Hi, next project: a twin bell alarm clock for the gift and homeware shops we already supply. Buyers like the look of the old wind-up ones but don't want to wind them. It should feel like the old ones when you pick it up in the shop, it has to wake heavy sleepers, and it should be easy to carry to another room in one hand. Plan for 200,000 a year. I'd like it to cost us about 6 euros each, before packing.

It lives on a bedside table in an ordinary dusty bedroom. Keep it within 180 mm high, 130 wide and 85 deep as it stands, and under 350 g with its cell. It shouldn't fall over if the table tips by 10 degrees. People read it from across the bed, so at least 80 mm of dial must show, with a second hand, and a light that works only while you press for it. Two minutes a month is as far off as it may run.

It takes one AA cell (LR6: 14.5 mm across, 49.2 to 50.5 long), changed without tools. Putting it in backwards must do no harm. With the alarm ringing 15 seconds every morning, a cell should last six months. Anyone should be able to set the alarm, and see what it's set to, without instructions. If nobody is home, the ringing must stop by itself within an hour.

# The design

**What one AA cell has to do**

Everything hangs on 1.5 V. The cell keeps time all day, shakes a hammer for 15 seconds and sometimes lights a lamp. Two minutes a month is 46 parts per million, which is work for a watch crystal. A chip divides it to one pulse a second, of alternating sign, and each pulse turns a two-pole magnet half a turn.

With a 200 ohm coil and a 46.9 ms pulse, the average is at most 1.5 / 200 x 0.0469 = 0.35 mA, or 8.4 mAh a day. Ringing takes 0.45 W, so 0.3 A, and 15 seconds of it adds 1.25 mAh. If I count on 2,000 mAh from the cell, that is 2,000 / 9.7 = 206 days. The budget closes for a clock that can use all of this, with about a tenth to spare for the chip and the lamp.

**A case that is also the frame**

A plastic case would be cheap and light, but it feels wrong in the hand and creeps under the nuts that hold two hammered bells. A zinc casting feels right. The case has about 21,000 mm² of wall; at 1.2 mm thick, zinc would weigh some 170 g. Drawn steel of 0.4 mm weighs 66 g. The casting would take the clock from about 300 g to 400 g, past the limit, so the drum is drawn from DC01 sheet and painted. Drawing asks for one wall thickness, rounded steps, a slight taper and holes pierced afterwards.

The front rim is turned in to hold the lens. Behind it follow a spacer ring, the dial and a moulded ABS carrier with the movement. Four M3 studs, two for the bell posts and two for the legs, pass through the drum into nuts. The nuts sit in traps in the carrier, which stop them turning, but they clamp only steel. The carrier hangs on them, and that shuts the whole stack in.

The bell motor stands parallel to the clock's axis and reaches 43 mm behind the dial's face. That depth is therefore needed anyway, and the cell lies across the lower half, behind the movement. From the drum's front rim to the back of the cover it is 58.8 mm. The legs splay 37 degrees and stand toward the front; the third point of support is the cover's lower rim, which leans the clock back 8.4 degrees.

**Two bells and one hammer**

The bells are drawn from 0.8 mm steel, 51 mm across, clamped only at their centres and painted thinly so that they ring. They tilt 30 degrees, which keeps the pair about as wide as the drum. A hexagonal finial clamps each bell and one flattened end of the handle to its post. The handle is 4 mm wire, with 23 mm of finger room above the hammer.

A solenoid could swing the hammer, but it pulls only one way: it needs a return spring and something to interrupt the current. A 130 size toy motor with an eccentric drives both ways and is cheap, so the cost aim settles it. The eccentric's throw of 1.1 mm works in a forked rocker 12 mm from its pivot, which gives 5.3 degrees of swing. At the head, 28.5 mm out, that is 2.6 mm each way.

The centred head is 2.7 mm from each bell's rim. If I drove it all the way, the head would be held against the bell and deaden it. So the drive stops about 0.2 mm short, and a stem of 0.3 mm spring steel lets the brass head fly on, strike and pull clear. The stem runs into its foot by a 1.5 mm radius, because it flexes there.

**Wheels, and an alarm without electronics**

The rotor makes 30 turns a minute. Pairs of 10:50 and 10:60 teeth give 30:1 to the second hand, 7:70 and 11:66 give 60:1 to the minute hand, and 15:45 and 12:48 give 12:1 to the hour hand. At this volume and price the wheels are moulded in acetal with their pinions and pivots in one piece, not cut in brass. They need real running play, so the 1.5 mm pivots turn in 1.65 mm holes. The minute wheel grips its pipe with springy bars that slip at about 3 N mm, so setting the hands doesn't force the rotor round.

For the alarm, the chip could count, but then the user would need another way to enter and read the time. Instead a third pipe, outside those of the minute and hour hands, carries an alarm hand. Its wheel has two slots at radii of 6 and 8.5 mm, and a cam that turns with the hour hand has two pawls to match. Because the radii differ, they meet once in twelve hours. The cam then drops 0.8 mm and a bronze leaf closes a contact. Long ramps on the pawls climb out again and end the ringing.

The leaf and the slide switch carry only the base current of a transistor, since the switch is rated for 0.1 A and the motor takes 0.3 A.

**Light, cell and controls**

A white LED needs 3 V, which one cell can't give, so the board has a small step-up converter, a driver chip with its inductor, fed only while the button is pressed. It gives the lamp 10 mA. At an estimated 80% efficiency that takes 10 x 3 / 1.5 / 0.8 = 25 mA from a fresh cell and 38 mA from one at 1 V, within the button's 50 mA. The clock chip, its crystal and the bell motor's transistor are soldered to the same face. The tracks, and the small resistors, capacitors and diode that go with these parts, have still to be worked out; the model doesn't have them. The lamp sits in the spacer's wall at nine o'clock and shines across the dial.

The ABS cover has a well in which both knobs end flush, and a bay for the cell. At the plus end, shoulders leave a gap of 6.6 mm at the cell's axis. The cell's 5.5 mm pip passes; its flat end doesn't, so a reversed cell makes no contact. The minus contact is a steel spring strip, which I estimate at 2.4 N on the shortest cell and 5 N on the longest. The door hooks in by two tabs and latches with a moulded spring that opens to a fingernail.

Posts, legs and finials are cold headed, with rolled threads on their studs. Hands, stator and contacts are stamped. I buy the motor, magnet, coil wire, switches, LED, the board's small parts, pins, nuts, washers and screws.

**Putting it together**

The alarm parts and motion work go into the carrier from behind, then the stator, coil, rotor and rocker. The middle plate follows with the motor, then the upper wheels, the lid and the board. From the front come the dial and hands, pressed on at twelve just as the alarm trips, then spacer, lens and drum. Lock washers and nuts drop into their traps, and posts and legs are screwed in. The hammer goes in through its slot. Cover, knobs, bells, handle, finials, cell and door finish it.

**Check against the brief**

- Size: met. It stands 161 mm high, 115 wide and about 74 deep (58.8 x cos 8.4° + 107 x sin 8.4°).
- Mass: met, about 300 g with the cell.
- Tipping by 10 degrees: to be tested. I estimate about 11 at the weakest direction, which is a thin margin. If it falls, the cover needs two feet set apart instead of resting on one point of its rim.
- Visible dial: met, 93 mm, and 91 across the lamp. The second hand, the lamp, its converter and its button are there, but not yet the board's tracks, and until these are drawn the light is not met.
- Two minutes a month: to be tested. A crystal within 20 ppm gives 52 seconds.
- Cell: met for size, for changing without tools and for reversal.
- Six months: not met by the worst clocks, to be tested for the rest. The sum above gives 206 days, before any use of the lamp, but a rotor that needs 1.3 V stops at about half the cell's charge, after some 100 days. Before release, coil, magnet and stator must be matched anew and proved, so that every clock still steps when the cell has given 1,775 mAh (183 x 9.7), even while the bells ring; more coil current would shorten the 206 days.
- Setting and reading the alarm without instructions: not yet met, and to be tested once changed. The alarm hand shows the time on the dial. An arrow alone would say only which way its knob turns, and nothing would show which way the alarm's switch is on, so the well has a bell beside this knob, a clock face beside the other and "ON" beside the switch, on the side to which it slides. But a ratchet must also stop the alarm knob from turning the wrong way. A pawl on the 20 teeth of its pinion would be simple, but would let the alarm slip back by up to 720 / 48 = 15 minutes. Before release, finer clicks and a pawl that drags only lightly on them must be worked out. The model still lacks the ratchet, and it still has the coil, magnet and stator that are to be matched anew.
- Ringing stops by itself: met, after 30 to 46 minutes depending on how the leaf sits under load.
- Waking heavy sleepers: to be tested.
- Old feel and carrying: to be tested. Drum, bells and handle are steel, but the finger room under the handle shrinks from 23 mm in the middle to less than 15 over the bells. If that pinches, the handle must rise, for which 180 - 161 = 19 mm is left.
- 6 euros: not costed; parts, tools and labour have still to be priced. The toy motor, moulded wheels, mechanical alarm and stamped parts serve it.

The weak spots are these. The motor's 3 ohm winding draws 0.5 A for a moment at each start, which a tired cell will feel. With the weakest chip and the most friction, the rotor may need 1.2 to 1.3 V. The stator is annealed after stamping; without that, the rotor can stall. Both knobs may be turned only the way of their arrows; the time knob too needs a stop against turning back, one that doesn't load the rotor, and the model has none. The hammer slot is open, so the dusty bedroom is not yet answered: a wall round the rocker shields the lower wheels, but dust can drift behind the lid and reach the upper ones through its holes for leads and coil pins and the gap round the motor. These must be closed. The bell gaps must be set evenly, or the stem works close to its fatigue limit. Nothing soft takes up the scatter in the stack behind the lens; a springy ring there, or tolerances that do without one, must be worked out.

design.py (build123d, millimetres) builds the pieces and their assembly, and ends with product, the parts list, where each made piece names the folder of its shop programs. Its other words: bodies: what moves as one, the first standing still; joins: how the copies of a body hold; joints: a tree, each at 0 in the pose drawn; holds_by: the pair that keeps a setting, or hand, or load; stops: copies that meet at the end of a range; loops: pins that close a linkage; couples: gears, screws, belts and cables; followers: pushed along until they touch; springs: their two ends; cables: drawn only; order: each copy with the way it comes from, and how far; show: about six seconds of the product at work; along: threaded on before the wire is fixed; in_place: wound, tied or threaded where it sits; yearly: how many are made in a year; spec: the ratings, loads, sizes and flows of such a product; turn: leaves its place by turning. Part 1 of 2:

FILE: design.py
"""Twin bell quartz alarm clock with a dial light, for one AA cell."""
from math import acos, asin, atan2, cos, degrees, pi, radians, sin, sqrt, tan

from build123d import *

# The clock is laid out as seen from behind: Y to twelve o'clock, Z from the dial's face to the back.
CUT, CENTRE = Mode.SUBTRACT, (0, 0)
DRAFT = 0.5
PLAY, GRIP = 0.2, 0.1  # on the diameter of moulded running fits and of press fits
RIB_PITCH, RIB_GROOVE = 0.8, 0.4  # straight knurl of the press seats in plastic
GATE_FLAT, GATE_FLAT_W = 0.5, 16  # a flat on spacer and carrier keeps the gate's stub off the drum

# Case and dial
DRUM_T, DRUM_TAPER = 0.4, 0.6
WINDOW_R, BEZEL_R, DRUM_R, REAR_R = 47.5, 50.5, 52.8, 57.3
FRONT, SHOULDER, FLARE, FLARE_END, REAR = -13, -7, 19, 28, 44
SLOT_L, SLOT_W = 14, 6
LENS_D, LENS_T, FACE_R, SPACER_R, SPACER_T = 99.4, 2, 46.6, 52.2, 1.5  # the bezel's bore centres the lens
LED_D, LED_AT = 3, (49.7, 0, -4.8)  # the lamp in the spacer's wall shines across the dial
LED_LEADS, KEY_AT, KEY_D = (48.8, 0), (-48.6, 0), 1.6  # the way for its leads, and the peg that keys spacer and dial
DIAL_R, DIAL_T = 51, 1  # moulded, so that it can carry its ticks
TICK_R, HOUR_TICK, MINUTE_TICK, TICK_DEPTH = 42.5, (2.4, 1), (2, 0.5), 0.2

# Bells, handle and legs
BELL_ANGLE, BELL_Z, BELL_TOP = 30, 12.5, 82.7
BELL_R, BELL_H, BELL_T = 25.7, 17.7, 0.8
POST_D, WASHER_D, WASHER_T = 4.2, 7, 0.5
FINIAL_AF, FINIAL_H, FINIAL_HEX = 5.5, 7.6, 5.6
STUD, STUD_HOLE, STUD_L, LOCK_D, LOCK_T = (3, 0.5), 3.4, 7, 6, 0.4  # M3 studs of posts and legs
NUT_AF, NUT_H, TRAP_WALL = 5.5, 2.4, 1.3  # traps for ISO 4032 M3 nuts
TOP_STUD, TOP_HOLE, TAP_DRILL, TAP_DEPTH, DRILL_DEPTH = (2.5, 0.45), 2.9, 2.05, 5.8, 7  # M2.5 stud of the finial
WIRE_D, HANDLE_TIP, HANDLE_FLAT, HANDLE_RUN, HANDLE_RISER = 4, 7.5, 11.5, 16.5, 5.5
HANDLE_STEEP, HANDLE_CROWN, HANDLE_KNEE_R, HANDLE_SHOULDER_R = 68, 21, 6, 15
FLAT_T, FLAT_W = 0.4 * WIRE_D, 1.96 * WIRE_D
LEG_ANGLE, LEG_Z = 37, 7
LEG_D, LEG_TIP_D, LEG_L, LEG_KNEE = 6, 3.6, 24.5, 14
LEG_GROOVE, GROOVE_W, GROOVE_D = 8.5, 0.5, 5.4

# Hands: the front face, the hole, the hub and the angle from twelve
HANDS = {"alarm": (-1.8, 7.4, 9.5, -90), "hour": (-3.5, 5.4, 7.8, -56), "minute": (-5.2, 3.4, 7, 60), "second": (-6.9, 3.4, 6, 215)}
HAND_T, HAND_COLLAR = 0.4, 0.6
CAP_D, CAP_H, CAP_RIM = 7, 2, 0.6
SOCKET_Z = (-1.2, 1.1)  # the socket of the second hand, from the hand's face

# Hammer: the drive stops the head just short of each bell, and the springy stem lets it fly on
HAMMER_ARM, HEAD_D, HEAD_L, HEAD_DIMPLE, STEM_W, STEM_T = 28.5, 5, 15, (1.6, 0.4), 3.5, 0.3
HEAD_PIN, HEAD_BORE, EYE_D, EYE_HOLE = (2, 8), 4.5, 4.7, 2.1

# Bell drive
ROCKER_AT, ROCKER_Z, ROCKER_PIVOT, FORK_Y = (0, 42), (5.75, 8.75), 2, (-15, -7.5)
FOOT_Y, FOOT_L, FOOT_SCREW, STEM_BEND_R, STEM_ROOT_R = (3.2, 8.2), 6.4, (4.1, 5.7), 1.7, 1.5
THROW, ECCENTRIC_D, ECCENTRIC_Z, ECCENTRIC_NOSE = 1.1, 6, (6, 9, 11), 4.8
MOTOR_AT, MOTOR_D, MOTOR_FLATS, MOTOR_L, MOTOR_SHAFT, MOTOR_TAGS = (0, 30), 20, 15, 25, 2, 7  # 130 size can motor
MOTOR_GRIP, MOTOR_POCKET, MOTOR_SHAFT_Z, MOTOR_STOPS = 2.9, 9, (-9.5, 28.5), [(6.5, 4.5), (-6.5, -4.5)]

# Movement plates
FLOOR, PLATE, LID, SKIRT_TOP, COVER_SEAT = 2.5, 12.8, 21.6, 16, 22
PLATE_R, PLATE_T, SKIRT_T, SKIRT_GAP, LAND_ANGLES = 40, 1.5, 1.4, 0.35, (3.8, 6)
ROCKER_GAP, DUST_WALL_Y, DUST_WALL_T = 17, 25, 1.2
PILLARS, SPIGOT_D, PLATE_SEAT_D = [(-27, -13), (27, -13), (-22, 24), (22, 24)], 4.4, 4.8
SOCKET_D, SOCKET_BORE, SOCKET_FLOAT, LID_SCREW_HOLE = 7.4, SPIGOT_D + 0.1, 0.6, 2.8  # the lid's sockets for the pillars
PILOT_D, PILOT_DEPTH, SCREW_HOLE, BOSS_D = 1.7, 7, 2.4, 4.6  # for tapping screws 2.2
COVER_SCREW_R, COVER_SCREW_ANGLES = 49.3, (30, 150, 270)
LEAD_HOLES, LEAD_HOLE_D = [(17, -20), (16, 30)], 5

# Wheel train: pinion teeth, wheel teeth and module of each mesh, then the wheels' places and faces
ROTOR_MESH, FIRST_MESH = (10, 50, 0.4), (10, 60, 0.4)  # 30:1 to the second hand
SECONDS_MESH, THIRD_MESH = (7, 70, 0.4), (11, 66, 0.4)  # 60:1 to the minute hand
MINUTE_MESH, MOTION_MESH = (15, 45, 0.5), (12, 48, 0.5)  # 12:1 to the hour hand
TIME_MESH, ALARM_MESH = (14, 45, 0.5), (20, 48, 0.5)  # the time pinion passes outside the hour wheel's teeth
PRESSURE_ANGLE, SHIFT, BACKLASH = 20, 0.4, 0.12
PINION_ADDENDUM, WHEEL_ADDENDUM, DEDENDUM = 0.9, 1, 1.35  # in modules
PIVOT_PLAY, DEPTHING, LEAD_IN = 0.15, 0.05, 0.4  # the wheels stand closer by the depthing: with all the play taken up, the contact ratio is 1.1 or more
THIRD_ANGLE, FIRST_ANGLE, ROTOR_ANGLE, KNOB_ANGLE = 152, 270, 235, 35
ALARM_Z, HOUR_Z, HOUR_RIM, MOTION_Z = (2.8, 4), (7.6, 9.2), 8.3, (9.6, 10.8)
MINUTE_Z, SECONDS_Z, UPPER_Z = (11.3, 12.3), (18.3, 19.3), (19.8, 20.8)
PIVOT_D, PIVOT_L, ARBOR_D, BEARING_D, END_PLAY = 1.5, 3, 2.8, 3.6, 0.2
SHAFT_D, SHAFT_L, JOURNAL_D, CAM_SEAT_D = 1.5, 26, 4, 6.7
CLUTCH_D, CLUTCH_GRIP, CLUTCH_GAP, CLUTCH_BAR, CLUTCH_BAR_L, CLUTCH_SLOT = 5, 0.5, 4, 1.1, 19, 1.8
SET_STEM_D, SET_PIVOT_D, KNOB_SEAT, KNOB_SEAT_D, KNOB_FLAT = 3.1, 3, (32, 38), 2.6, 0.8
KNOB_D, KNOB_NECK, KNOB_FLUTES = 9, 5.2, 12
SPRING_D, SPRING_WIRE, SPRING_COILS, SPRING_FREE, SPRING_SEAT = 5.4, 0.5, 6, 14, 4.3

# Stepper motor, about the rotor
STATOR_Z, STATOR_T, STATOR_X, STATOR_LEG, STATOR_GAP, STATOR_BORE = 6.75, 1.5, (-8, 29), 5, 4, 9
# The notches park the rotor ahead of the field, and are matched to the clock chip's pulse of 46.9 ms
POLE_NOTCH_D, POLE_NOTCH_R, POLE_NOTCH_ANGLE = 6, 2.5, 79
STATOR_PEGS, PEG_D = [(-5.7, -4.6), (-5.7, 4.6), (26.5, 0)], 1.6
MAGNET_D, MAGNET_BORE, MAGNET_Z = 7, 2, (6.5, 8.5)
MAGNET_RIBS, MAGNET_RIB_R = 3, 1.15  # the brittle magnet sits on the blunted corners of a triangle, which crush and spare it
COIL_X, COIL_L, COIL_W, COIL_H, BOBBIN_T = 14.2, 17.6, 11.4, 7.9, 0.7
PIN_FLANGE, COIL_PIN_D, COIL_PIN_L, COIL_PIN_PITCH, COIL_PIN_DEPTH = 2.6, 1, 16, 3.6, 2.4

# Alarm trip
CAM_DROP, CAM_Z, CAM_D, CAM_HUB_D = 0.8, (4.8, 5.8), 19.2, 10.6
LUGS, LUG_D = [(0, -4.4), (0, 4.4)], 1.6
PAWLS, PAWL_W, PAWL_TIP, PAWL_BASE, NOTCH_ANGLE = (6, -8.5), 1.2, 5, 30, 36  # the bells ring for about 30 minutes
TRIP_LEAD = 1.3  # degrees of play at the lugs: the cam drops as the hour hand meets the alarm hand
LEAF_T, LEAF_TIP, LEAF_ROOT, LEAF_END, LEAF_SLOPE, LEAF_BEND_R = 0.2, -15.6, 17, 22.8, 6, 2
LEAF_FREE = 6  # degrees that the leaf is bent further than it sits; under this load its tail stands 0.5 higher than drawn
LEAF_SCREW, LEAF_PEG, PEG_HOLE = (0, 20.2), (-3.4, 20.2), 1.4
CONTACT_SIZE, CONTACT_T, CONTACT_Z, CONTACT_SCREW = (14, 4.6, 1), 0.3, 6.2, (5.5, -14.3)
CONTACT_PEG, PIP_AT, PIP_D, PIP_H = (3.6, 0), (-5.5, 0), 0.8, 0.3  # from the screw

# Back cover
COVER_R, COVER_T, COVER_EDGE_R, WELL_Z, WELL_SIZE = 57.5, 1.8, 0.8, 38, (66, 33, 6)
CELL_AT, CELL_L, BAY_SIZE, BAY_Z, BAY_T = (0, -34.5, 36.8), 50.3, (57.2, 15, 1.5), 29.4, 1.5  # bay for an IEC LR6 (AA) cell
PLUS_X, PLUS_RECESS, PLUS_GAP = -28.3, 0.5, 6.8  # only the cell's 5.5 pip passes the shoulders and reaches the plus contact
MARK_L, MARK_W, MARK_DEPTH, MARK_X, ARROW_R = 5, 1, 0.3, 14, 7
DOOR_SIZE, DOOR_T, DOOR_GAP, DOOR_TABS, TAB_W, TAB_L = (61, 19, 2), 1.5, 0.15, (-15, 15), 6, 1.8
LATCH_W, LATCH_H, LATCH_HEEL, LATCH_Y, BARB = 10, 10, 11.6, 14.5, 0.8  # the heel swings in clear of the ledge
LIP_W, LIP, NAIL_W, NAIL_DEPTH = 4.4, 1, 12, 3
TERMINAL_T, TERMINAL_W, TERMINAL_SCREW, TERMINAL_Z, TERMINAL_BEND_R = 0.3, 6, 32.2, 24.5, 1.8
TERMINAL_ROOT, TERMINAL_KNEE = 26.2, 28
TERMINAL_FREE = 16  # degrees that the minus contact's knee is bent further toward the cell than it sits: 2.4 N on a cell of 49.2, 5 N on one of 50.5

# Board and controls
BOARD_AT, BOARD_SIZE, BOARD_Z, BOARD_T, BOARD_SCREWS = (0, 8), (60, 22, 2), 29, 1.6, [(-26, 8), (26, 8)]
PADS, PAD_PITCH = {"cell": (-6, -0.5), "coil": (6, -0.5), "lamp": (20, -0.5), "motor": (0, 16.5), "trip": (13, 16.5)}, 3.6
SMALL_PARTS = {"Clock chip": ((0, 8), (5, 6, 1.6)), "Crystal": ((0, 2.5), (3.2, 1.5, 0.9)), "Transistor": ((6, 14), (3, 2.5, 1.1)),
               "Lamp driver": ((20, 3), (3, 2.5, 1.1)), "Inductor": ((25, 2), (3, 3, 1.5))}  # place and size, on the board's back
CONTROL_GAP = 0.6  # between the cover and each knob, button and lever
SWITCH_AT, SWITCH_TRAVEL, SWITCH_LUGS, LEVER_W, LEVER_H = (-15, 8), 2, 4.1, 2, 8.7
SLIDER_NECK, SLIDER_PLATE, SLIDER_GRIP = (4.4, 4.4, 0.5), (11, 11, 1.5), (3.4, 10, 1.2)
BUTTON_AT, BUTTON_TRAVEL, BUTTON_D, BUTTON_FLANGE, PLUNGER_D, PLUNGER_H = (15, 8), 0.25, 7, 10, 3.5, 8


def polar(r, angle, origin=CENTRE):
    return origin[0] + r * cos(radians(angle)), origin[1] + r * sin(radians(angle))


def centres(mesh, closer=DEPTHING):
    return (mesh[0] + mesh[1]) * mesh[2] / 2 - closer


def drum_r(z):
    return DRUM_R + (z - SHOULDER) * tan(radians(DRUM_TAPER))


def stud_seat(z):
    """Where a lock washer bears on the inside of the drum."""
    return sqrt((drum_r(z - 1) - DRUM_T) ** 2 - (LOCK_D / 2) ** 2)


def radial(angle, z):
    """Z points outward, at an angle from twelve o'clock."""
    return Pos(0, 0, z) * Rot(0, 0, angle) * Rot(-90, 0, 0)


LENS_BACK, BACK, BAY_BASE = FRONT + DRUM_T + LENS_T, REAR + COVER_T, BAY_Z - BAY_T
PLATE_BACK, LID_BACK, BOARD_BACK = PLATE + PLATE_T, LID + PLATE_T, BOARD_Z + BOARD_T
PIVOT_END, REAR_SHOULDER, FLANGE_Z = DIAL_T + END_PLAY, LID - END_PLAY, WELL_Z - COVER_T - CONTROL_GAP
COVER_SCREWS = [polar(COVER_SCREW_R, angle) for angle in COVER_SCREW_ANGLES]
THIRD_AT, FIRST_AT = polar(centres(THIRD_MESH), THIRD_ANGLE), polar(centres(FIRST_MESH), FIRST_ANGLE)
ROTOR_AT = polar(centres(ROTOR_MESH), ROTOR_ANGLE, FIRST_AT)
SET_R, MOTION_R = centres(ALARM_MESH, 0), centres(MOTION_MESH)
TIME_AT, ALARM_AT = polar(SET_R, -KNOB_ANGLE), polar(SET_R, 180 + KNOB_ANGLE)
MOTION_AT = polar(MOTION_R, degrees(acos((SET_R**2 + MOTION_R**2 - centres(TIME_MESH) ** 2) / (2 * SET_R * MOTION_R))) - KNOB_ANGLE)
FRONT_BEARINGS = {ROTOR_AT: MAGNET_Z[0] - 0.4, THIRD_AT: MINUTE_Z[0] - 0.3, MOTION_AT: HOUR_RIM - 0.5, TIME_AT: MOTION_Z[0] - 0.3}  # each arbor's front shoulder
LEAF_Z = CAM_Z[1] + LEAF_ROOT * tan(radians(LEAF_SLOPE))
SWING = degrees(asin(THROW / (ROCKER_AT[1] - MOTOR_AT[1])))
STUDS = [(BELL_ANGLE, BELL_Z), (-BELL_ANGLE, BELL_Z), (180 - LEG_ANGLE, LEG_Z), (180 + LEG_ANGLE, LEG_Z)]
POSTS, LEGS = ([radial(*at) for at in pair] for pair in (STUDS[:2], STUDS[2:]))
LAMP = Pos(LED_AT) * Rot(0, -90, 0)
COIL_AT, COIL_Z = (ROTOR_AT[0] + COIL_X, ROTOR_AT[1] - (STATOR_GAP + STATOR_LEG) / 2), STATOR_Z + STATOR_T / 2
COIL_PIN_X, COIL_PIN_Z = (COIL_L - PIN_FLANGE) / 2, COIL_H / 2 - COIL_PIN_DEPTH
COIL_PINS = [(COIL_PIN_X, side * COIL_PIN_PITCH / 2) for side in (-1, 1)]
POST_FOOT, LEG_FOOT = (drum_r(z + WASHER_D / 2) + WASHER_T for z in (BELL_Z, LEG_Z))
POST_L = BELL_TOP - BELL_T - POST_FOOT


# Sketch and feature helpers. A point is (x, y), or (x, y, corner radius).
def path(points, close=False):
    corners = points if close else points[1:-1]
    return FilletPolyline([p[:2] for p in points], radius=[p[2] if len(p) > 2 else 0 for p in corners], close=close, mode=Mode.PRIVATE)


def outline(points):
    with BuildSketch() as sketch:
        with BuildLine():
            add(path(points, close=True))
        make_face()
    return sketch.sketch


def sheet(points, thickness):
    """A section of even thickness, to the left of a line."""
    with BuildSketch() as sketch:
        with BuildLine():
            add(path(points))
            offset(amount=thickness, side=Side.LEFT)
        make_face()
    return sketch.sketch


def oblong(size, at=CENTRE, grow=0):
    with BuildSketch() as sketch:
        with Locations(at[:2]):
            RectangleRounded(size[0] + 2 * grow, size[1] + 2 * grow, size[2] + grow)
    return sketch.sketch


def slab(sketch, base, end, taper=0, mode=Mode.ADD):
    extrude(Pos(0, 0, base) * sketch, abs(end - base), dir=(0, 0, end - base), taper=taper, mode=mode)


def block(x, y, z, mode=Mode.ADD):
    with Locations(tuple(sum(span) / 2 for span in (x, y, z))):
        Box(*(abs(b - a) for a, b in (x, y, z)), mode=mode)


def turned(section, mode=Mode.ADD):
    revolve(Plane.XZ * section, Axis.Z, mode=mode)


def rod(d, base, end, at=(CENTRE,), draft=0, mode=Mode.ADD):
    """Round pins or holes, d across at their end and wider toward their base by the draft."""
    height = abs(end - base)
    with Locations([Pos(*p, base) * Rot(180 * (end < base), 0, 0) for p in at]):
        if draft:
            Cone(d / 2 + height * tan(radians(draft)), d / 2, height, align=(Align.CENTER, Align.CENTER, Align.MIN), mode=mode)
        else:
            Cylinder(d / 2, height, align=(Align.CENTER, Align.CENTER, Align.MIN), mode=mode)


def pivot(front, plate_back, d=PIVOT_D):
    """An arbor's two pivots. The rear one ends in a cone, which stands out of its plate."""
    end = plate_back + END_PLAY
    turned(outline([(0, front), (d / 2, front), (d / 2, end), (d / 2 - LEAD_IN, end + LEAD_IN), (0, end + LEAD_IN)]))


def pivot_holes(d, face, at):
    """Holes through a plate, with funnels that find the pivots as it goes on."""
    rod(d, face, face + PLATE_T, at, mode=CUT)
    rod(d, face, face + LEAD_IN, at, 45, CUT)


def ribbed(d, way, at=CENTRE):
    """A plastic shaft (way 1) or bore (way -1) whose ribs are crushed by a mate of diameter d."""
    with BuildSketch() as seat, Locations(at):
        Circle((d + way * GRIP) / 2)
        count = round(pi * d / RIB_PITCH)
        with PolarLocations((d + way * GRIP) / 2, count, 180 / count):
            Circle(RIB_GROOVE / 2, mode=CUT if way > 0 else Mode.ADD)
    return seat.sketch


def mirrored(half):
    return half + [(-p[0], *p[1:]) for p in reversed(half) if p[0]]


def teeth(count, module, shift, addendum, backlash):
    """Involute teeth, the first on +X."""
    alpha = radians(PRESSURE_ANGLE)
    base, tip, root = (module * r for r in (count / 2 * cos(alpha), count / 2 + shift + addendum, count / 2 + shift - DEDENDUM))

    def half_width(r):
        roll = acos(min(base / r, 1))
        return degrees((pi / 2 + 2 * shift * tan(alpha) - backlash / module) / count + tan(alpha) - alpha - tan(roll) + roll)

    flank = [(r, half_width(r)) for r in (root, (max(base, root) + tip) / 2, tip)]
    edges = []
    for angle in (360 * i / count for i in range(count)):
        up, down = ([polar(r, angle + side * w) for r, w in flank] for side in (-1, 1))
        next_root = polar(root, angle + 360 / count - flank[0][1])
        edges += [Edge.make_three_point_arc(*up), Edge.make_line(up[2], down[2]), Edge.make_three_point_arc(*down[::-1]), Edge.make_line(down[0], next_root)]
    return Face(Wire(edges))


def pinion(mesh):
    return teeth(mesh[0], mesh[2], SHIFT, PINION_ADDENDUM, 0)


def wheel(mesh):
    return teeth(mesh[1], mesh[2], -SHIFT, WHEEL_ADDENDUM, BACKLASH)


# Case
DRUM_LINE = [(0, FRONT), (BEZEL_R, FRONT, 1.4), (BEZEL_R + 0.1, SHOULDER - 1.2, 1), (DRUM_R, SHOULDER, 1.6),
             (drum_r(FLARE), FLARE, 12), (REAR_R, FLARE_END, 8), (REAR_R + 0.1, REAR)]


def make_drum():
    with BuildPart() as drum:
        turned(sheet(DRUM_LINE, DRUM_T))
        rod(2 * WINDOW_R, FRONT, FRONT + DRUM_T, mode=CUT)
        rod(2 * COVER_R, REAR, BACK, mode=CUT)
        with Locations(POSTS + LEGS), Locations((0, 0, DRUM_R)):
            Cylinder(STUD_HOLE / 2, 4, mode=CUT)
        with BuildSketch(radial(0, BELL_Z) * Pos(0, 0, DRUM_R)):
            SlotOverall(SLOT_L, SLOT_W)
        extrude(amount=2, both=True, mode=CUT)
    return drum.part


def make_lens():
    with BuildPart() as lens:
        rod(LENS_D, FRONT + DRUM_T, LENS_BACK)
        fillet(lens.edges().sort_by(Axis.Z)[0], 0.8)
    return lens.part


def lamp_seat():
    """The lamp is pressed into the spacer's wall from outside, up to its flange."""
    with BuildPart() as seat:
        slab(ribbed(LED_D, -1), 1, 4)
        rod(LED_D + 1.2, -20, 1, draft=2 * DRAFT)
    return LAMP * seat.part


def lamp_notch():
    return Pos(LED_LEADS[0] - 0.6, 0) * Box(5, 4.4, 2, align=(Align.MIN, Align.CENTER, Align.MAX), mode=Mode.PRIVATE)


def make_spacer_ring():
    with BuildPart() as spacer:
        turned(outline([(FACE_R, 0), (WINDOW_R, LENS_BACK), (WINDOW_R + SPACER_T - 0.1, LENS_BACK),
                        (WINDOW_R + SPACER_T, -SPACER_T, 0.5), (SPACER_R, -SPACER_T), (SPACER_R, 0)]))
        add([lamp_seat(), lamp_notch()], mode=CUT)
        block((-SPACER_R, GATE_FLAT - SPACER_R), (-GATE_FLAT_W / 2, GATE_FLAT_W / 2), (-SPACER_T, 0), CUT)
        rod(KEY_D, 0, FLOOR, [KEY_AT])
    return spacer.part

def make_dial():
    with BuildPart() as dial:
        rod(2 * DIAL_R, 0, DIAL_T)
        rod(HANDS["alarm"][1] + 0.6, 0, DIAL_T, mode=CUT)
        rod(KEY_D + PLAY, 0, DIAL_T, [KEY_AT], mode=CUT)
        slab(oblong((7, 4.4, 1), (DIAL_R, 0)), 0, DIAL_T, mode=CUT)  # for the lamp's leads
        with BuildSketch():
            with PolarLocations(TICK_R, 60):
                Rectangle(*MINUTE_TICK)
            with PolarLocations(TICK_R, 12):
                Rectangle(*HOUR_TICK)
        extrude(amount=TICK_DEPTH, mode=CUT)
    return dial.part


BELL_LINE = [(0, 0), (9.5, 0, 30), (BELL_R - 1, 5.6, 12.5), (BELL_R, BELL_H)]


def make_bell():
    with BuildPart() as bell:
        turned(sheet(BELL_LINE, BELL_T))
        rod(TOP_HOLE, 0, BELL_T, mode=CUT)
    return bell.part


def stud(d):
    """The profile of a stud from its tip to its shoulder."""
    return [(0, -STUD_L), (d / 2 - 0.4, -STUD_L), (d / 2, 0.4 - STUD_L), (d / 2, 0)]


POST_PROFILE = [(POST_D / 2, 0), (POST_D / 2, POST_L), (0, POST_L)]
LEG_PROFILE = [(LEG_D / 2, 0), (LEG_D / 2, LEG_KNEE), (LEG_TIP_D / 2, LEG_L - 0.4), (LEG_TIP_D / 2 - 0.4, LEG_L), (0, LEG_L)]

FINIAL_PROFILE = [(3.2, 0), (3.2, FINIAL_HEX - 0.4), (2.7, FINIAL_HEX), (2.2, FINIAL_H - 0.9), (1.2, FINIAL_H - 0.2), (0, FINIAL_H)]


def make_bell_post():
    with BuildPart() as post:
        turned(outline(stud(STUD[0]) + POST_PROFILE))
        rod(TAP_DRILL, POST_L, POST_L - DRILL_DEPTH, mode=CUT)
        rod(TOP_STUD[0], POST_L, POST_L - TAP_DEPTH, mode=CUT)
    return post.part


def make_leg():
    with BuildPart() as leg:
        turned(outline(stud(STUD[0]) + LEG_PROFILE))
        rod(LEG_D, LEG_GROOVE, LEG_GROOVE + GROOVE_W, mode=CUT)
        rod(GROOVE_D, LEG_GROOVE, LEG_GROOVE + GROOVE_W)
    return leg.part


def finial_dome():
    return Spline(FINIAL_PROFILE[2:], tangents=[(-0.2, 1), (-1, 0)], mode=Mode.PRIVATE)


def make_finial():
    with BuildPart() as finial:
        with BuildSketch(Plane.XZ):
            with BuildLine():
                Polyline(stud(TOP_STUD[0]) + FINIAL_PROFILE[:3])
                add(finial_dome())
                Line((0, FINIAL_H), (0, -STUD_L))
            make_face()
        revolve()
        with BuildSketch():
            RegularPolygon(FINIAL_AF / 2, 6, major_radius=False)
        extrude(amount=FINIAL_H, both=True, mode=Mode.INTERSECT)
    return finial.part


HANDLE_START = polar(HANDLE_TIP, -BELL_ANGLE, polar(BELL_TOP + WIRE_D / 2, 90 - BELL_ANGLE))
HANDLE_CROWN_R = (HANDLE_START[0] - HANDLE_RUN * cos(radians(BELL_ANGLE)) - HANDLE_RISER * cos(radians(HANDLE_STEEP))
                  - HANDLE_KNEE_R * (sin(radians(HANDLE_STEEP)) - sin(radians(BELL_ANGLE)))
                  - HANDLE_SHOULDER_R * (sin(radians(HANDLE_STEEP)) - sin(radians(HANDLE_CROWN)))) / sin(radians(HANDLE_CROWN))
HANDLE_PLAN = (2 * HANDLE_START[0] - 2.2, FLAT_W + 0.4, 3.8)


def make_handle():
    with BuildPart() as handle:
        with BuildLine() as arch:
            knee = JernArc(polar(HANDLE_RUN, 180 - BELL_ANGLE, HANDLE_START), polar(1, 180 - BELL_ANGLE), HANDLE_KNEE_R, BELL_ANGLE - HANDLE_STEEP)
            riser = Line(knee @ 1, knee @ 1 + knee % 1 * HANDLE_RISER)
            shoulder = JernArc(riser @ 1, riser % 1, HANDLE_SHOULDER_R, HANDLE_STEEP - HANDLE_CROWN)
            JernArc(shoulder @ 1, shoulder % 1, HANDLE_CROWN_R, HANDLE_CROWN)
        end = Plane((*HANDLE_START, 0), x_dir=(0, 0, 1), z_dir=(*polar(1, 180 - BELL_ANGLE), 0))
        with BuildSketch(end.offset(HANDLE_RUN)) as wire:
            Circle(WIRE_D / 2)
        sweep(path=arch.line)
        with BuildSketch(end.offset(HANDLE_FLAT)) as flat, Locations((0, (FLAT_T - WIRE_D) / 2)):
            RectangleRounded(FLAT_W, FLAT_T, 0.5)
        loft([flat.sketch.face(), wire.sketch.face()])
        extrude(flat.sketch, -HANDLE_FLAT)
        with Locations(end.location * Pos(0, 0, HANDLE_TIP) * Rot(90, 0, 0)):
            Cylinder(TOP_HOLE / 2, 2 * WIRE_D, mode=CUT)
        mirror(about=Plane.YZ)
        extrude(Plane.XZ * oblong(HANDLE_PLAN), 120, both=True, mode=Mode.INTERSECT)  # rounds the tips
    return handle.part


# Hands, drawn pointing to twelve: the right half of each blade
BLADES = {"alarm": [(0.8, 0), (0.6, 26)],
          "hour": [(1, 0), (0.9, 14.6, 0.5), (3.4, 16.4, 2), (1, 22.5, 8), (0.4, 30)],
          "minute": [(0.9, 0), (0.8, 20.6, 0.5), (3.1, 22.4, 1.8), (0.9, 28.5, 8), (0.4, 39.5)],
          "second": [(0.7, -9), (0.45, 42)]}


def make_hand(name):
    _, hole, hub, _ = HANDS[name]
    with BuildPart() as hand:
        slab(outline(mirrored(BLADES[name])), 0, HAND_T)
        rod(hub, 0, HAND_T)
        rod(hole + HAND_T, HAND_T, HAND_T + HAND_COLLAR)
        rod(hole, 0, HAND_T + HAND_COLLAR, mode=CUT)
    return hand.part


def cap_dome():
    return TangentArc((0, -CAP_H), (CAP_D / 2, -CAP_RIM), tangent=(1, 0), mode=Mode.PRIVATE)


def make_centre_cap():
    with BuildPart() as cap:
        with BuildSketch(Plane.XZ):
            with BuildLine():
                Polyline((0, -CAP_H), (0, 0), (CAP_D / 2, 0), (CAP_D / 2, -CAP_RIM))
                add(cap_dome())
            make_face()
        revolve()
        rod(HANDS["second"][1], 0, SOCKET_Z[0], mode=CUT)
    return cap.part


def make_hand_socket():
    """Carries the second hand and the cap, and goes on the shaft with a finger's force."""
    with BuildPart() as socket:
        slab(ribbed(HANDS["second"][1], 1), *SOCKET_Z)
        slab(ribbed(SHAFT_D, -1), *SOCKET_Z, mode=CUT)
        block((0, CAP_D / 2), (-0.6, 0.6), (SOCKET_Z[0], SOCKET_Z[0] + GATE_FLAT), CUT)  # keeps the gate's stub off the cap
    return socket.part


# Hammer, about its pivot
STEM_FOOT_Z = ROCKER_Z[1]
HEAD_HALF = (HEAD_L - STEM_T) / 2
HEAD_PROFILE = [(0, 0), (HEAD_D / 2, 0), (HEAD_D / 2, HEAD_HALF - 1), (HEAD_D / 2 - 1, HEAD_HALF),
                (HEAD_DIMPLE[0] / 2, HEAD_HALF), (0.3, HEAD_HALF - HEAD_DIMPLE[1]), (0, HEAD_HALF - HEAD_DIMPLE[1])]


def make_hammer_head():
    """One of the two halves that are pinned together through the stem's eye."""
    with BuildPart() as head:
        turned(outline(HEAD_PROFILE))
        rod(HEAD_PIN[0] - 0.02, 0, HEAD_BORE, mode=CUT)
    return head.part


def make_hammer_stem():
    with BuildPart() as stem:
        with BuildSketch(Plane.YZ.offset(-STEM_T / 2)):
            with Locations(((FOOT_Y[0] + HAMMER_ARM) / 2, BELL_Z)):
                Rectangle(HAMMER_ARM - FOOT_Y[0], STEM_W)
            with Locations((HAMMER_ARM, BELL_Z)):
                Circle(EYE_D / 2)
                Circle(EYE_HOLE / 2, mode=CUT)
        extrude(amount=STEM_T)
        foot = sheet([(-STEM_T / 2, BELL_Z), (-STEM_T / 2, STEM_FOOT_Z, STEM_BEND_R + STEM_T), (FOOT_L, STEM_FOOT_Z)], STEM_T)
        extrude(Plane.XZ.offset(-FOOT_Y[0]) * foot, FOOT_Y[1] - FOOT_Y[0] + STEM_ROOT_R, dir=(0, 1, 0))
        edge, beyond = BELL_Z - STEM_W / 2, FOOT_Y[1] + 2 * STEM_ROOT_R
        root = outline([(FOOT_Y[1], 0), (FOOT_Y[1], edge, STEM_ROOT_R), (beyond, edge), (beyond, 0)])  # the stem flexes here, and runs into its foot by a radius
        extrude(Plane.YZ * root, FOOT_L, both=True, mode=CUT)
        rod(SCREW_HOLE, STEM_FOOT_Z, STEM_FOOT_Z + STEM_T, [FOOT_SCREW], mode=CUT)
    return stem.part


def make_rocker():
    jaw = (ECCENTRIC_D + PLAY) / 2
    with BuildPart() as rocker:
        fork = mirrored([(jaw, FORK_Y[1], 2), (jaw, FORK_Y[0]), (jaw + 2, FORK_Y[0], 0.8), (jaw + 2, FORK_Y[1] + 1.5, 3), (3, -1.5, 3)])
        slab(outline(fork[:5] + [(FOOT_L + 0.2, 2, 1), (FOOT_L + 0.2, FOOT_Y[1] - 0.2, 2), (1.5, FOOT_Y[1] - 0.2, 1), (-3, 1, 3)] + fork[5:]), *ROCKER_Z)
        block((2.2, 5.4), (FOOT_Y[0] - 1, FOOT_Y[0]), (ROCKER_Z[1], ROCKER_Z[1] + 1))  # ledge for the stem's foot
        rod(BOSS_D - 0.4, ROCKER_Z[0], ROCKER_Z[0] - 2, [FOOT_SCREW])
        rod(PILOT_D, FLOOR, ROCKER_Z[1], [FOOT_SCREW], mode=CUT)
        rod(3.4, ROCKER_Z[0], FLOOR + END_PLAY, draft=DRAFT)
        rod(3.4, ROCKER_Z[1], PLATE - END_PLAY, draft=DRAFT)
        pivot(PIVOT_END, PLATE_BACK, ROCKER_PIVOT)
    return rocker.part


def make_eccentric():
    with BuildPart() as eccentric:
        rod(ECCENTRIC_D, ECCENTRIC_NOSE, ECCENTRIC_Z[1], [(THROW, 0)])
        turned(outline([(1.6, ECCENTRIC_NOSE), (ECCENTRIC_D, ECCENTRIC_NOSE), (ECCENTRIC_D, ECCENTRIC_Z[0] + 0.8)]), CUT)  # the coned nose finds the fork
        rod(3.7, *ECCENTRIC_Z[1:])
        slab(ribbed(MOTOR_SHAFT, -1), ECCENTRIC_NOSE, PLATE, mode=CUT)
    return eccentric.part


# Movement plates
def from_rotor(points):
    return [(ROTOR_AT[0] + x, ROTOR_AT[1] + y) for x, y in points]


def motor_section(grow=0):
    with BuildSketch() as sketch:
        Circle(MOTOR_D / 2 + grow)
        Rectangle(2 * MOTOR_D, MOTOR_FLATS + 2 * grow, mode=Mode.INTERSECT)
    return sketch.sketch


def skirt_r(z):
    return drum_r(z) - DRUM_T - SKIRT_GAP


def skirt_inside(z):
    return skirt_r(SKIRT_TOP) - SKIRT_T - (SKIRT_TOP - z) * tan(radians(DRAFT))


def ring_wall(base, end):
    lean = abs(end - base) * tan(radians(2 * DRAFT))
    turned(outline([(PLATE_R - PLATE_T, base), (PLATE_R, base), (PLATE_R - lean, end), (PLATE_R - PLATE_T + lean, end)]))


def nut_trap(angle, z):
    """Lock washer and nut drop in from behind and clamp the bare drum. The trap keeps the nut from turning, and its floor hangs the carrier on the nut."""
    seat, flat, top = stud_seat(z) - LOCK_T, NUT_AF / 2, z - SKIRT_TOP - 1
    back, washer, stud_r = seat - NUT_H - PLAY, (LOCK_D + PLAY) / 2, (STUD[0] + 2 * PLAY) / 2
    slab(Rot(0, 0, angle) * oblong((NUT_AF + 2 * TRAP_WALL + 0.6, NUT_H + TRAP_WALL - 0.4, 0.5), (0, back + (NUT_H - TRAP_WALL - 0.4) / 2)), FLOOR, SKIRT_TOP, DRAFT)
    slab(Rot(0, 0, angle) * oblong((NUT_AF, 1.4, 0.5), (0, back + 0.7)), DIAL_T, z - NUT_AF + 0.8, DRAFT, CUT)  # cores out the floor
    for start, half in ((PLATE_R + 6, [(stud_r, stud_r, stud_r - 0.1), (stud_r + 0.2, top)]),
                        (back, [(0, flat / cos(pi / 6)), (flat, flat * tan(pi / 6)), (flat + 0.2, top)]),
                        (seat - 0.1, [(washer, washer, washer - 0.1), (washer + 0.2, top)])):
        place = radial(angle, z) * Pos(0, 0, start) * Rot(DRAFT, 0, 0)
        extrude(place * outline(mirrored(half)), 8, dir=place.z_axis.direction, mode=CUT)


def make_carrier():
    with BuildPart() as carrier:
        turned(outline([(0, DIAL_T), (skirt_r(DIAL_T), DIAL_T, 0.5), (skirt_r(SKIRT_TOP), SKIRT_TOP), (skirt_inside(SKIRT_TOP), SKIRT_TOP), (skirt_inside(FLOOR), FLOOR, 0.5), (0, FLOOR)]))
        flat = GATE_FLAT - skirt_r(SKIRT_TOP)  # the skirt runs straight past its gate, at its full thickness
        slab(oblong((0.8, GATE_FLAT_W, 0.1), (flat + SKIRT_T - 0.4, 0)), SKIRT_TOP, FLOOR, -DRAFT)
        slab(oblong((2, GATE_FLAT_W, 0.1), (flat - 1, 0)), SKIRT_TOP, DIAL_T, -DRAFT, CUT)
        ring_wall(FLOOR, PLATE)
        land = Plane.XZ * outline([(skirt_r(z) + out, z) for z, out in ((FLOOR, -0.5), (FLOOR, SKIRT_GAP - 0.05), (SKIRT_TOP, SKIRT_GAP - 0.05), (SKIRT_TOP, -0.5))])
        for angle, z in STUDS:  # two lands at each stud centre the carrier in the drum
            for start in (LAND_ANGLES[0], -LAND_ANGLES[1]):
                revolve(Rot(0, 0, 90 + angle + start) * land, Axis.Z, LAND_ANGLES[1] - LAND_ANGLES[0])
            nut_trap(angle, z)
        half = ROCKER_GAP / 2  # a wall round the rocker keeps the dust of the hammer slot from the wheels
        slab(outline(mirrored([(half + DUST_WALL_T, DUST_WALL_Y - DUST_WALL_T, 3), (half + DUST_WALL_T, PLATE_R - 2)])), FLOOR, PLATE, DRAFT)
        slab(outline(mirrored([(half, DUST_WALL_Y, 1.8), (half, PLATE_R + 1)])), PLATE, FLOOR, DRAFT, CUT)
        extrude(Plane.XZ.offset(-DRUM_R - 1) * outline(mirrored([(half, ROCKER_Z[1] - 1), (half + 0.3, SKIRT_TOP + 1)])), 5, dir=(0, -1, 0), mode=CUT)  # gap for the stem
        rod(6.2, FLOOR, PLATE, PILLARS, 2 * DRAFT)
        rod(PLATE_SEAT_D, PLATE, PLATE_BACK - END_PLAY, PILLARS)
        rod(SPIGOT_D, PLATE, LID, PILLARS, DRAFT)
        rod(PILOT_D, LID, LID - PILOT_DEPTH, PILLARS, DRAFT, CUT)
        rod(3, DIAL_T, PLATE - 0.5, PILLARS, DRAFT, CUT)
        rod(BOSS_D + 0.4, FLOOR, COVER_SEAT, COVER_SCREWS, DRAFT)
        rod(PILOT_D, COVER_SEAT, COVER_SEAT - PILOT_DEPTH, COVER_SCREWS, DRAFT, CUT)
        rod(2.6, DIAL_T, COVER_SEAT - PILOT_DEPTH - PLATE_T, COVER_SCREWS, DRAFT, CUT)
        rod(9.6, FLOOR, ALARM_Z[0])
        rod(8, FLOOR, ALARM_Z[0], [ALARM_AT])
        rod(HANDS["alarm"][1] + GRIP + PLAY + 0.1, DIAL_T, ALARM_Z[0], mode=CUT)
        for at, top in FRONT_BEARINGS.items():
            rod(BEARING_D, FLOOR, top - END_PLAY, [at], DRAFT)
            rod(PIVOT_D + PIVOT_PLAY, top, top - PIVOT_L - 0.5, [at], mode=CUT)
        rod(BEARING_D, FLOOR, STATOR_Z, from_rotor(STATOR_PEGS), DRAFT)
        for at in from_rotor(STATOR_PEGS):
            slab(ribbed(PEG_D, 1, at), STATOR_Z, STATOR_Z + STATOR_T)
        slab(oblong((BOSS_D - 0.4, DUST_WALL_Y - LEAF_ROOT - 1, 1), (0, (DUST_WALL_Y + LEAF_ROOT + 0.2) / 2)), FLOOR, LEAF_Z, DRAFT)
        rod(BOSS_D - 0.2, FLOOR, CONTACT_Z, [CONTACT_SCREW], DRAFT)
        for screw, peg, z in ((LEAF_SCREW, LEAF_PEG[0], LEAF_Z), (CONTACT_SCREW, CONTACT_SCREW[0] + CONTACT_PEG[0], CONTACT_Z)):  # a peg keeps each contact from turning
            slab(oblong((abs(peg - screw[0]) + 2.2, 2.2, 1), ((peg + screw[0]) / 2, screw[1])), FLOOR, z, DRAFT)
            rod(PEG_HOLE - 0.1, z, z + 1, [(peg, screw[1])])
            rod(PILOT_D, DIAL_T, PLATE, [screw], mode=CUT)
        for d, at in ((SET_PIVOT_D + PLAY, ALARM_AT), (ROCKER_PIVOT + PLAY, ROCKER_AT), (KEY_D + PLAY, KEY_AT), (2.8, LED_LEADS)):
            rod(d, DIAL_T, ALARM_Z[0], [at], mode=CUT)
    return carrier.part


def coil_pin_slot(face):
    slab(oblong((3, COIL_PIN_PITCH + 3, 1.4), (COIL_AT[0] + COIL_PIN_X, COIL_AT[1])), face, face + PLATE_T, mode=CUT)


def make_middle_plate():
    with BuildPart() as plate:
        rod(2 * PLATE_R, PLATE, PLATE_BACK)
        slab(oblong((8, 12, 2.5), (0, ROCKER_AT[1] - 3.4)), PLATE, PLATE_BACK)
        slab(Pos(MOTOR_AT) * motor_section(1.3), PLATE_BACK, PLATE_BACK + MOTOR_POCKET, 2 * DRAFT)
        slab(Pos(MOTOR_AT) * motor_section(0.15), PLATE_BACK + MOTOR_POCKET, PLATE_BACK + MOTOR_GRIP, 2 * DRAFT, CUT)
        slab(Pos(MOTOR_AT) * motor_section(-GRIP / 2), PLATE_BACK, PLATE_BACK + MOTOR_GRIP, mode=CUT)
        rod(2.4, PLATE, STATOR_Z + STATOR_T + END_PLAY, from_rotor(STATOR_PEGS), DRAFT)  # keep the stator on its pegs
        for d, places in ((JOURNAL_D + PIVOT_PLAY, [CENTRE]), (PIVOT_D + PIVOT_PLAY, [FIRST_AT]), (6.2, [THIRD_AT, ROTOR_AT, MOTOR_AT]),
                          (SET_STEM_D + PLAY, [TIME_AT, ALARM_AT]), (LEAD_HOLE_D, LEAD_HOLES)):
            rod(d, PLATE, PLATE_BACK, places, mode=CUT)
        pivot_holes(PIVOT_D + PIVOT_PLAY, PLATE, [MOTION_AT])
        pivot_holes(ROCKER_PIVOT + PLAY, PLATE, [ROCKER_AT])
        for at in PILLARS:  # pressed on, it holds the friction spring down until the lid is fitted
            slab(ribbed(PLATE_SEAT_D, -1, at), PLATE, PLATE_BACK, mode=CUT)
        coil_pin_slot(PLATE)
    return plate.part

def make_movement_lid():
    with BuildPart() as lid:
        rod(2 * PLATE_R, LID, LID_BACK)
        ring_wall(LID, PLATE_BACK)
        slab(oblong((MOTOR_D + 3.6, 40, 5), (0, MOTOR_AT[1] + 10.8)), PLATE_BACK, LID_BACK, DRAFT, CUT)
        rod(SOCKET_D, LID, PLATE_BACK, PILLARS, 2 * DRAFT)
        rod(SOCKET_BORE, PLATE_BACK, LID, PILLARS[:1], DRAFT, CUT)  # one round socket and one slot locate the lid; the other two stand clear
        with BuildSketch(Pos(*PILLARS[1], LID)):
            SlotCenterToCenter(SOCKET_FLOAT, SOCKET_BORE)
        extrude(amount=LID - PLATE_BACK, dir=(0, 0, -1), taper=-DRAFT, mode=CUT)
        rod(SOCKET_BORE + SOCKET_FLOAT, PLATE_BACK, LID, PILLARS[2:], DRAFT, CUT)
        rod(BOSS_D, LID_BACK, BOARD_Z, BOARD_SCREWS, DRAFT)
        rod(PILOT_D, BOARD_Z, LID_BACK, BOARD_SCREWS, DRAFT, CUT)
        pivot_holes(PIVOT_D + PIVOT_PLAY, LID, [CENTRE, FIRST_AT, THIRD_AT, ROTOR_AT])
        pivot_holes(SET_STEM_D + 0.1, LID, [TIME_AT, ALARM_AT])
        for d, places in ((LID_SCREW_HOLE, PILLARS), (LEAD_HOLE_D, LEAD_HOLES)):
            rod(d, LID, LID_BACK, places, mode=CUT)
        coil_pin_slot(LID)
    return lid.part


# Stepper motor and wheel train
STATOR_HALF = STATOR_GAP / 2 + STATOR_LEG

BOBBIN_CORE = (STATOR_LEG + 2 * BOBBIN_T, STATOR_T + 0.2 + 2 * BOBBIN_T, 0.5)


def make_stator():
    with BuildPart() as stator:
        with BuildSketch():
            add(oblong((STATOR_X[1] - STATOR_X[0], 2 * STATOR_HALF, 1), (sum(STATOR_X) / 2, 0)))
            with Locations((STATOR_X[1] - STATOR_LEG, 0)):
                Rectangle(40, STATOR_GAP, align=(Align.MAX, Align.CENTER), mode=CUT)
            Circle(STATOR_BORE / 2, mode=CUT)
            with PolarLocations(POLE_NOTCH_R, 2, POLE_NOTCH_ANGLE):
                Circle(POLE_NOTCH_D / 2, mode=CUT)
            with Locations(STATOR_PEGS):
                Circle(PEG_D / 2, mode=CUT)
        extrude(amount=STATOR_T)
    return stator.part


def bobbin_bore(side):
    """One half of the bore; it grips the stator's leg in the middle."""
    with BuildPart() as bore:
        with BuildSketch(Plane.YZ):
            Rectangle(STATOR_LEG - GRIP, STATOR_T + 0.05)
        extrude(amount=COIL_L / 2, dir=(side, 0, 0), taper=-DRAFT)
    return bore.part


def make_bobbin():
    with BuildPart() as bobbin:
        extrude(Plane.YZ * oblong(BOBBIN_CORE), COIL_L / 2, both=True)
        for side, flange in ((-1, BOBBIN_T), (1, PIN_FLANGE)):
            extrude(Plane.YZ.offset(side * COIL_L / 2) * oblong((COIL_W, COIL_H, 2)), flange, dir=(-side, 0, 0))
            add(bobbin_bore(side), mode=CUT)
        for at in COIL_PINS:
            slab(ribbed(COIL_PIN_D, -1, at), COIL_PIN_Z, COIL_H / 2, mode=CUT)
    return bobbin.part


def make_winding():
    with BuildPart() as winding:
        with BuildSketch(Plane.YZ.offset(BOBBIN_T - COIL_L / 2)):
            add(oblong((COIL_W - 0.6, COIL_H - 0.6, 2.6)))
            add(oblong(BOBBIN_CORE), mode=CUT)
        extrude(amount=COIL_L - BOBBIN_T - PIN_FLANGE)
    return winding.part


def make_rotor_pinion():
    with BuildPart() as rotor:
        slab(pinion(ROTOR_MESH), SECONDS_Z[1] + 0.2, REAR_SHOULDER)
        rod(3, SECONDS_Z[1] + 0.2, MAGNET_Z[1], draft=DRAFT)
        with BuildSketch() as seat:
            Circle((MAGNET_BORE - GRIP) / 2)
            RegularPolygon(MAGNET_RIB_R, MAGNET_RIBS)
            Circle((MAGNET_BORE + GRIP) / 2, mode=Mode.INTERSECT)
        slab(seat.sketch, MAGNET_Z[1], FRONT_BEARINGS[ROTOR_AT])
        pivot(FRONT_BEARINGS[ROTOR_AT] - PIVOT_L, LID_BACK)
    return rotor.part


def make_first_wheel():
    with BuildPart() as first:
        slab(wheel(ROTOR_MESH), *UPPER_Z)
        slab(pinion(FIRST_MESH), UPPER_Z[0], SECONDS_Z[0] - 0.5)
        rod(ARBOR_D, UPPER_Z[0], PLATE_BACK + END_PLAY, draft=DRAFT)
        rod(ARBOR_D, UPPER_Z[1], REAR_SHOULDER)
        pivot(PLATE, LID_BACK)
    return first.part


SHAFT_FRONT = HANDS["second"][0] + SOCKET_Z[0] + 0.7  # the shaft sits 4.1 deep in its wheel, and 1.6 in the hand's socket


def make_seconds_wheel():
    with BuildPart() as seconds:
        slab(wheel(FIRST_MESH), *SECONDS_Z)
        slab(pinion(SECONDS_MESH), SECONDS_Z[1], REAR_SHOULDER)
        rod(JOURNAL_D - 0.2, SECONDS_Z[0], PLATE_BACK + END_PLAY, draft=DRAFT)
        pivot(REAR_SHOULDER, LID_BACK)
        slab(ribbed(SHAFT_D, -1), PLATE_BACK, SHAFT_FRONT + SHAFT_L, mode=CUT)
        rod(SHAFT_D - 0.2, PLATE_BACK, PLATE_BACK + 0.6, draft=45, mode=CUT)  # lead-in for the shaft
    return seconds.part


def make_third_wheel():
    with BuildPart() as third:
        slab(wheel(SECONDS_MESH), *UPPER_Z)
        slab(pinion(THIRD_MESH), UPPER_Z[0], FRONT_BEARINGS[THIRD_AT])
        rod(2 * ARBOR_D, UPPER_Z[0], UPPER_Z[0] - 0.9, draft=5)
        rod(ARBOR_D, UPPER_Z[1], REAR_SHOULDER)
        pivot(FRONT_BEARINGS[THIRD_AT] - PIVOT_L, LID_BACK)
    return third.part


def pipe(hand, root, bore, end):
    """A pipe from its root to the seat of its hand, and the bore through the whole piece."""
    front, seat = HANDS[hand][:2]
    rod(seat + GRIP, root, front + HAND_T + HAND_COLLAR, draft=DRAFT)
    slab(ribbed(seat, 1), front, front + HAND_T + HAND_COLLAR)
    rod(bore, end, front, draft=DRAFT, mode=CUT)


def make_minute_pipe():
    with BuildPart() as minute:
        slab(pinion(MINUTE_MESH), HOUR_Z[1] + 0.1, MINUTE_Z[0])
        rod(CLUTCH_D, MINUTE_Z[0], PLATE - END_PLAY)
        rod(JOURNAL_D, PLATE - END_PLAY, PLATE_BACK)
        chamfer(minute.edges().sort_by(Axis.Z)[-1], LEAD_IN)
        pipe("minute", HOUR_Z[1] + 0.1, SHAFT_D + PLAY, PLATE_BACK)
    return minute.part


def make_minute_wheel():
    """Two springy bars, drawn unbent, grip the pipe with about 3 N mm, and slip when the time is set."""
    with BuildPart() as minute:
        with BuildSketch(Plane.XY.offset(MINUTE_Z[0])):
            add(wheel(THIRD_MESH))
            with GridLocations(0, CLUTCH_GAP + 2 * CLUTCH_BAR + CLUTCH_SLOT, 1, 2):
                SlotOverall(CLUTCH_BAR_L, CLUTCH_SLOT, mode=CUT)
            Circle((CLUTCH_D - CLUTCH_GRIP) / 2 + CLUTCH_BAR)
            Circle((CLUTCH_D - CLUTCH_GRIP) / 2, mode=CUT)
            SlotOverall(CLUTCH_BAR_L + 1, CLUTCH_GAP, mode=CUT)
        extrude(amount=MINUTE_Z[1] - MINUTE_Z[0])
        rod(CLUTCH_D - CLUTCH_GRIP, MINUTE_Z[0], MINUTE_Z[0] + 0.3, draft=45, mode=CUT)  # lead-in for the pipe
    return minute.part


def make_motion_wheel():
    with BuildPart() as motion:
        slab(wheel(MINUTE_MESH), *MOTION_Z)
        slab(pinion(MOTION_MESH), MOTION_Z[0], FRONT_BEARINGS[MOTION_AT])
        rod(2.6, MOTION_Z[1], PLATE - END_PLAY)
        pivot(FRONT_BEARINGS[MOTION_AT] - PIVOT_L, PLATE_BACK)
    return motion.part


def make_hour_wheel():
    with BuildPart() as hour:
        slab(wheel(MOTION_MESH), HOUR_RIM, HOUR_Z[1])  # the rim stands back from the leaf's tail
        rod(CAM_HUB_D + 2, HOUR_RIM, HOUR_Z[0])
        rod(CAM_SEAT_D - 0.05, HOUR_Z[0], ALARM_Z[1], draft=DRAFT)
        pipe("hour", ALARM_Z[1], HANDS["minute"][1] + GRIP + PLAY, HOUR_Z[1])
        rod(LUG_D + PLAY, *HOUR_Z, LUGS, mode=CUT)
    return hour.part


def make_alarm_wheel():
    with BuildPart() as alarm:
        slab(wheel(ALARM_MESH), *ALARM_Z)
        pipe("alarm", ALARM_Z[0], HANDS["hour"][1] + GRIP + PLAY, ALARM_Z[1])
        for r in PAWLS:  # unequal radii: the pawls find their notches once in twelve hours
            notch = Plane.XZ * oblong((PAWL_W + 0.6, 4, 0.1), (r, sum(ALARM_Z) / 2))
            revolve(Rot(0, 0, -TRIP_LEAD) * notch, Axis.Z, NOTCH_ANGLE, mode=CUT)
    return alarm.part


def make_alarm_cam():
    with BuildPart() as cam:
        rod(CAM_D, *CAM_Z)
        rod(CAM_HUB_D, CAM_Z[1], HOUR_Z[0] - 0.3)
        rod(LUG_D, CAM_Z[1], HOUR_Z[1] - 0.1, LUGS)
        rod(CAM_SEAT_D + PLAY, CAM_Z[0], HOUR_Z[0], mode=CUT)
        for r in PAWLS:  # each pawl follows its notch's arc; the cam drops at once off the square side, and climbs out by the long ramp
            pawl = [(r * sin(radians(angle)), CAM_Z[0] - drop) for angle, drop in ((0, 0), (0, CAM_DROP), (PAWL_TIP, CAM_DROP), (PAWL_BASE, 0))]
            arc = revolve(Plane.XZ * oblong((PAWL_W, 4, 0.1), (r, CAM_Z[0])), Axis.Z, NOTCH_ANGLE, mode=Mode.PRIVATE)
            add(arc & extrude(Plane.YZ.offset(r) * outline(pawl), 2 * PAWL_W, both=True, mode=Mode.PRIVATE))
    return cam.part


LEAF_LINE = [(LEAF_TIP, CAM_Z[1] - LEAF_TIP * tan(radians(LEAF_SLOPE))), (0, CAM_Z[1], LEAF_BEND_R + LEAF_T), (LEAF_ROOT, LEAF_Z, LEAF_BEND_R), (LEAF_END, LEAF_Z)]
LEAF_PLAN = [(1.5, LEAF_TIP), (1.5, -10, 1), (7.3, -4, 4), (7.3, 4, 4), (2.3, 10, 1), (2.3, LEAF_ROOT + 1, 0.5), (5, LEAF_ROOT + 1, 0.5), (5, LEAF_END, 0.5)]
LEAF_WINDOW = CAM_HUB_D + 1


def make_contact_leaf():
    with BuildPart() as leaf:
        extrude(Plane.YZ * sheet(LEAF_LINE, LEAF_T), CAM_D / 2, both=True)
        slab(outline(mirrored(LEAF_PLAN)), FLOOR, PLATE, mode=Mode.INTERSECT)
        for d, at in ((LEAF_WINDOW, CENTRE), (SCREW_HOLE, LEAF_SCREW), (PEG_HOLE, LEAF_PEG)):
            rod(d, FLOOR, PLATE, [at], mode=CUT)
    return leaf.part


def make_fixed_contact():
    with BuildPart() as contact:
        slab(oblong(CONTACT_SIZE), 0, CONTACT_T)
        rod(SCREW_HOLE, 0, CONTACT_T, mode=CUT)
        rod(PEG_HOLE, 0, CONTACT_T, [CONTACT_PEG], mode=CUT)
        rod(PIP_D, CONTACT_T, CONTACT_T + PIP_H, [PIP_AT], 45)
        rod(PIP_D, 0, PIP_H, [PIP_AT], 45, CUT)
    return contact.part


def setting_stem(root, shoulder):
    rod(3.7, root, shoulder, draft=DRAFT)
    rod(SET_STEM_D - 0.3, shoulder, KNOB_SEAT[0], draft=DRAFT)
    rod(KNOB_SEAT_D, *KNOB_SEAT)
    block((KNOB_FLAT, KNOB_SEAT_D), (-2, 2), KNOB_SEAT, CUT)


def make_time_pinion():
    with BuildPart() as setter:
        slab(pinion(TIME_MESH), FRONT_BEARINGS[TIME_AT], MOTION_Z[1] - 0.1)
        rod(PIVOT_D, FRONT_BEARINGS[TIME_AT] - PIVOT_L, MOTION_Z[0])
        setting_stem(MOTION_Z[0], PLATE - END_PLAY)
    return setter.part
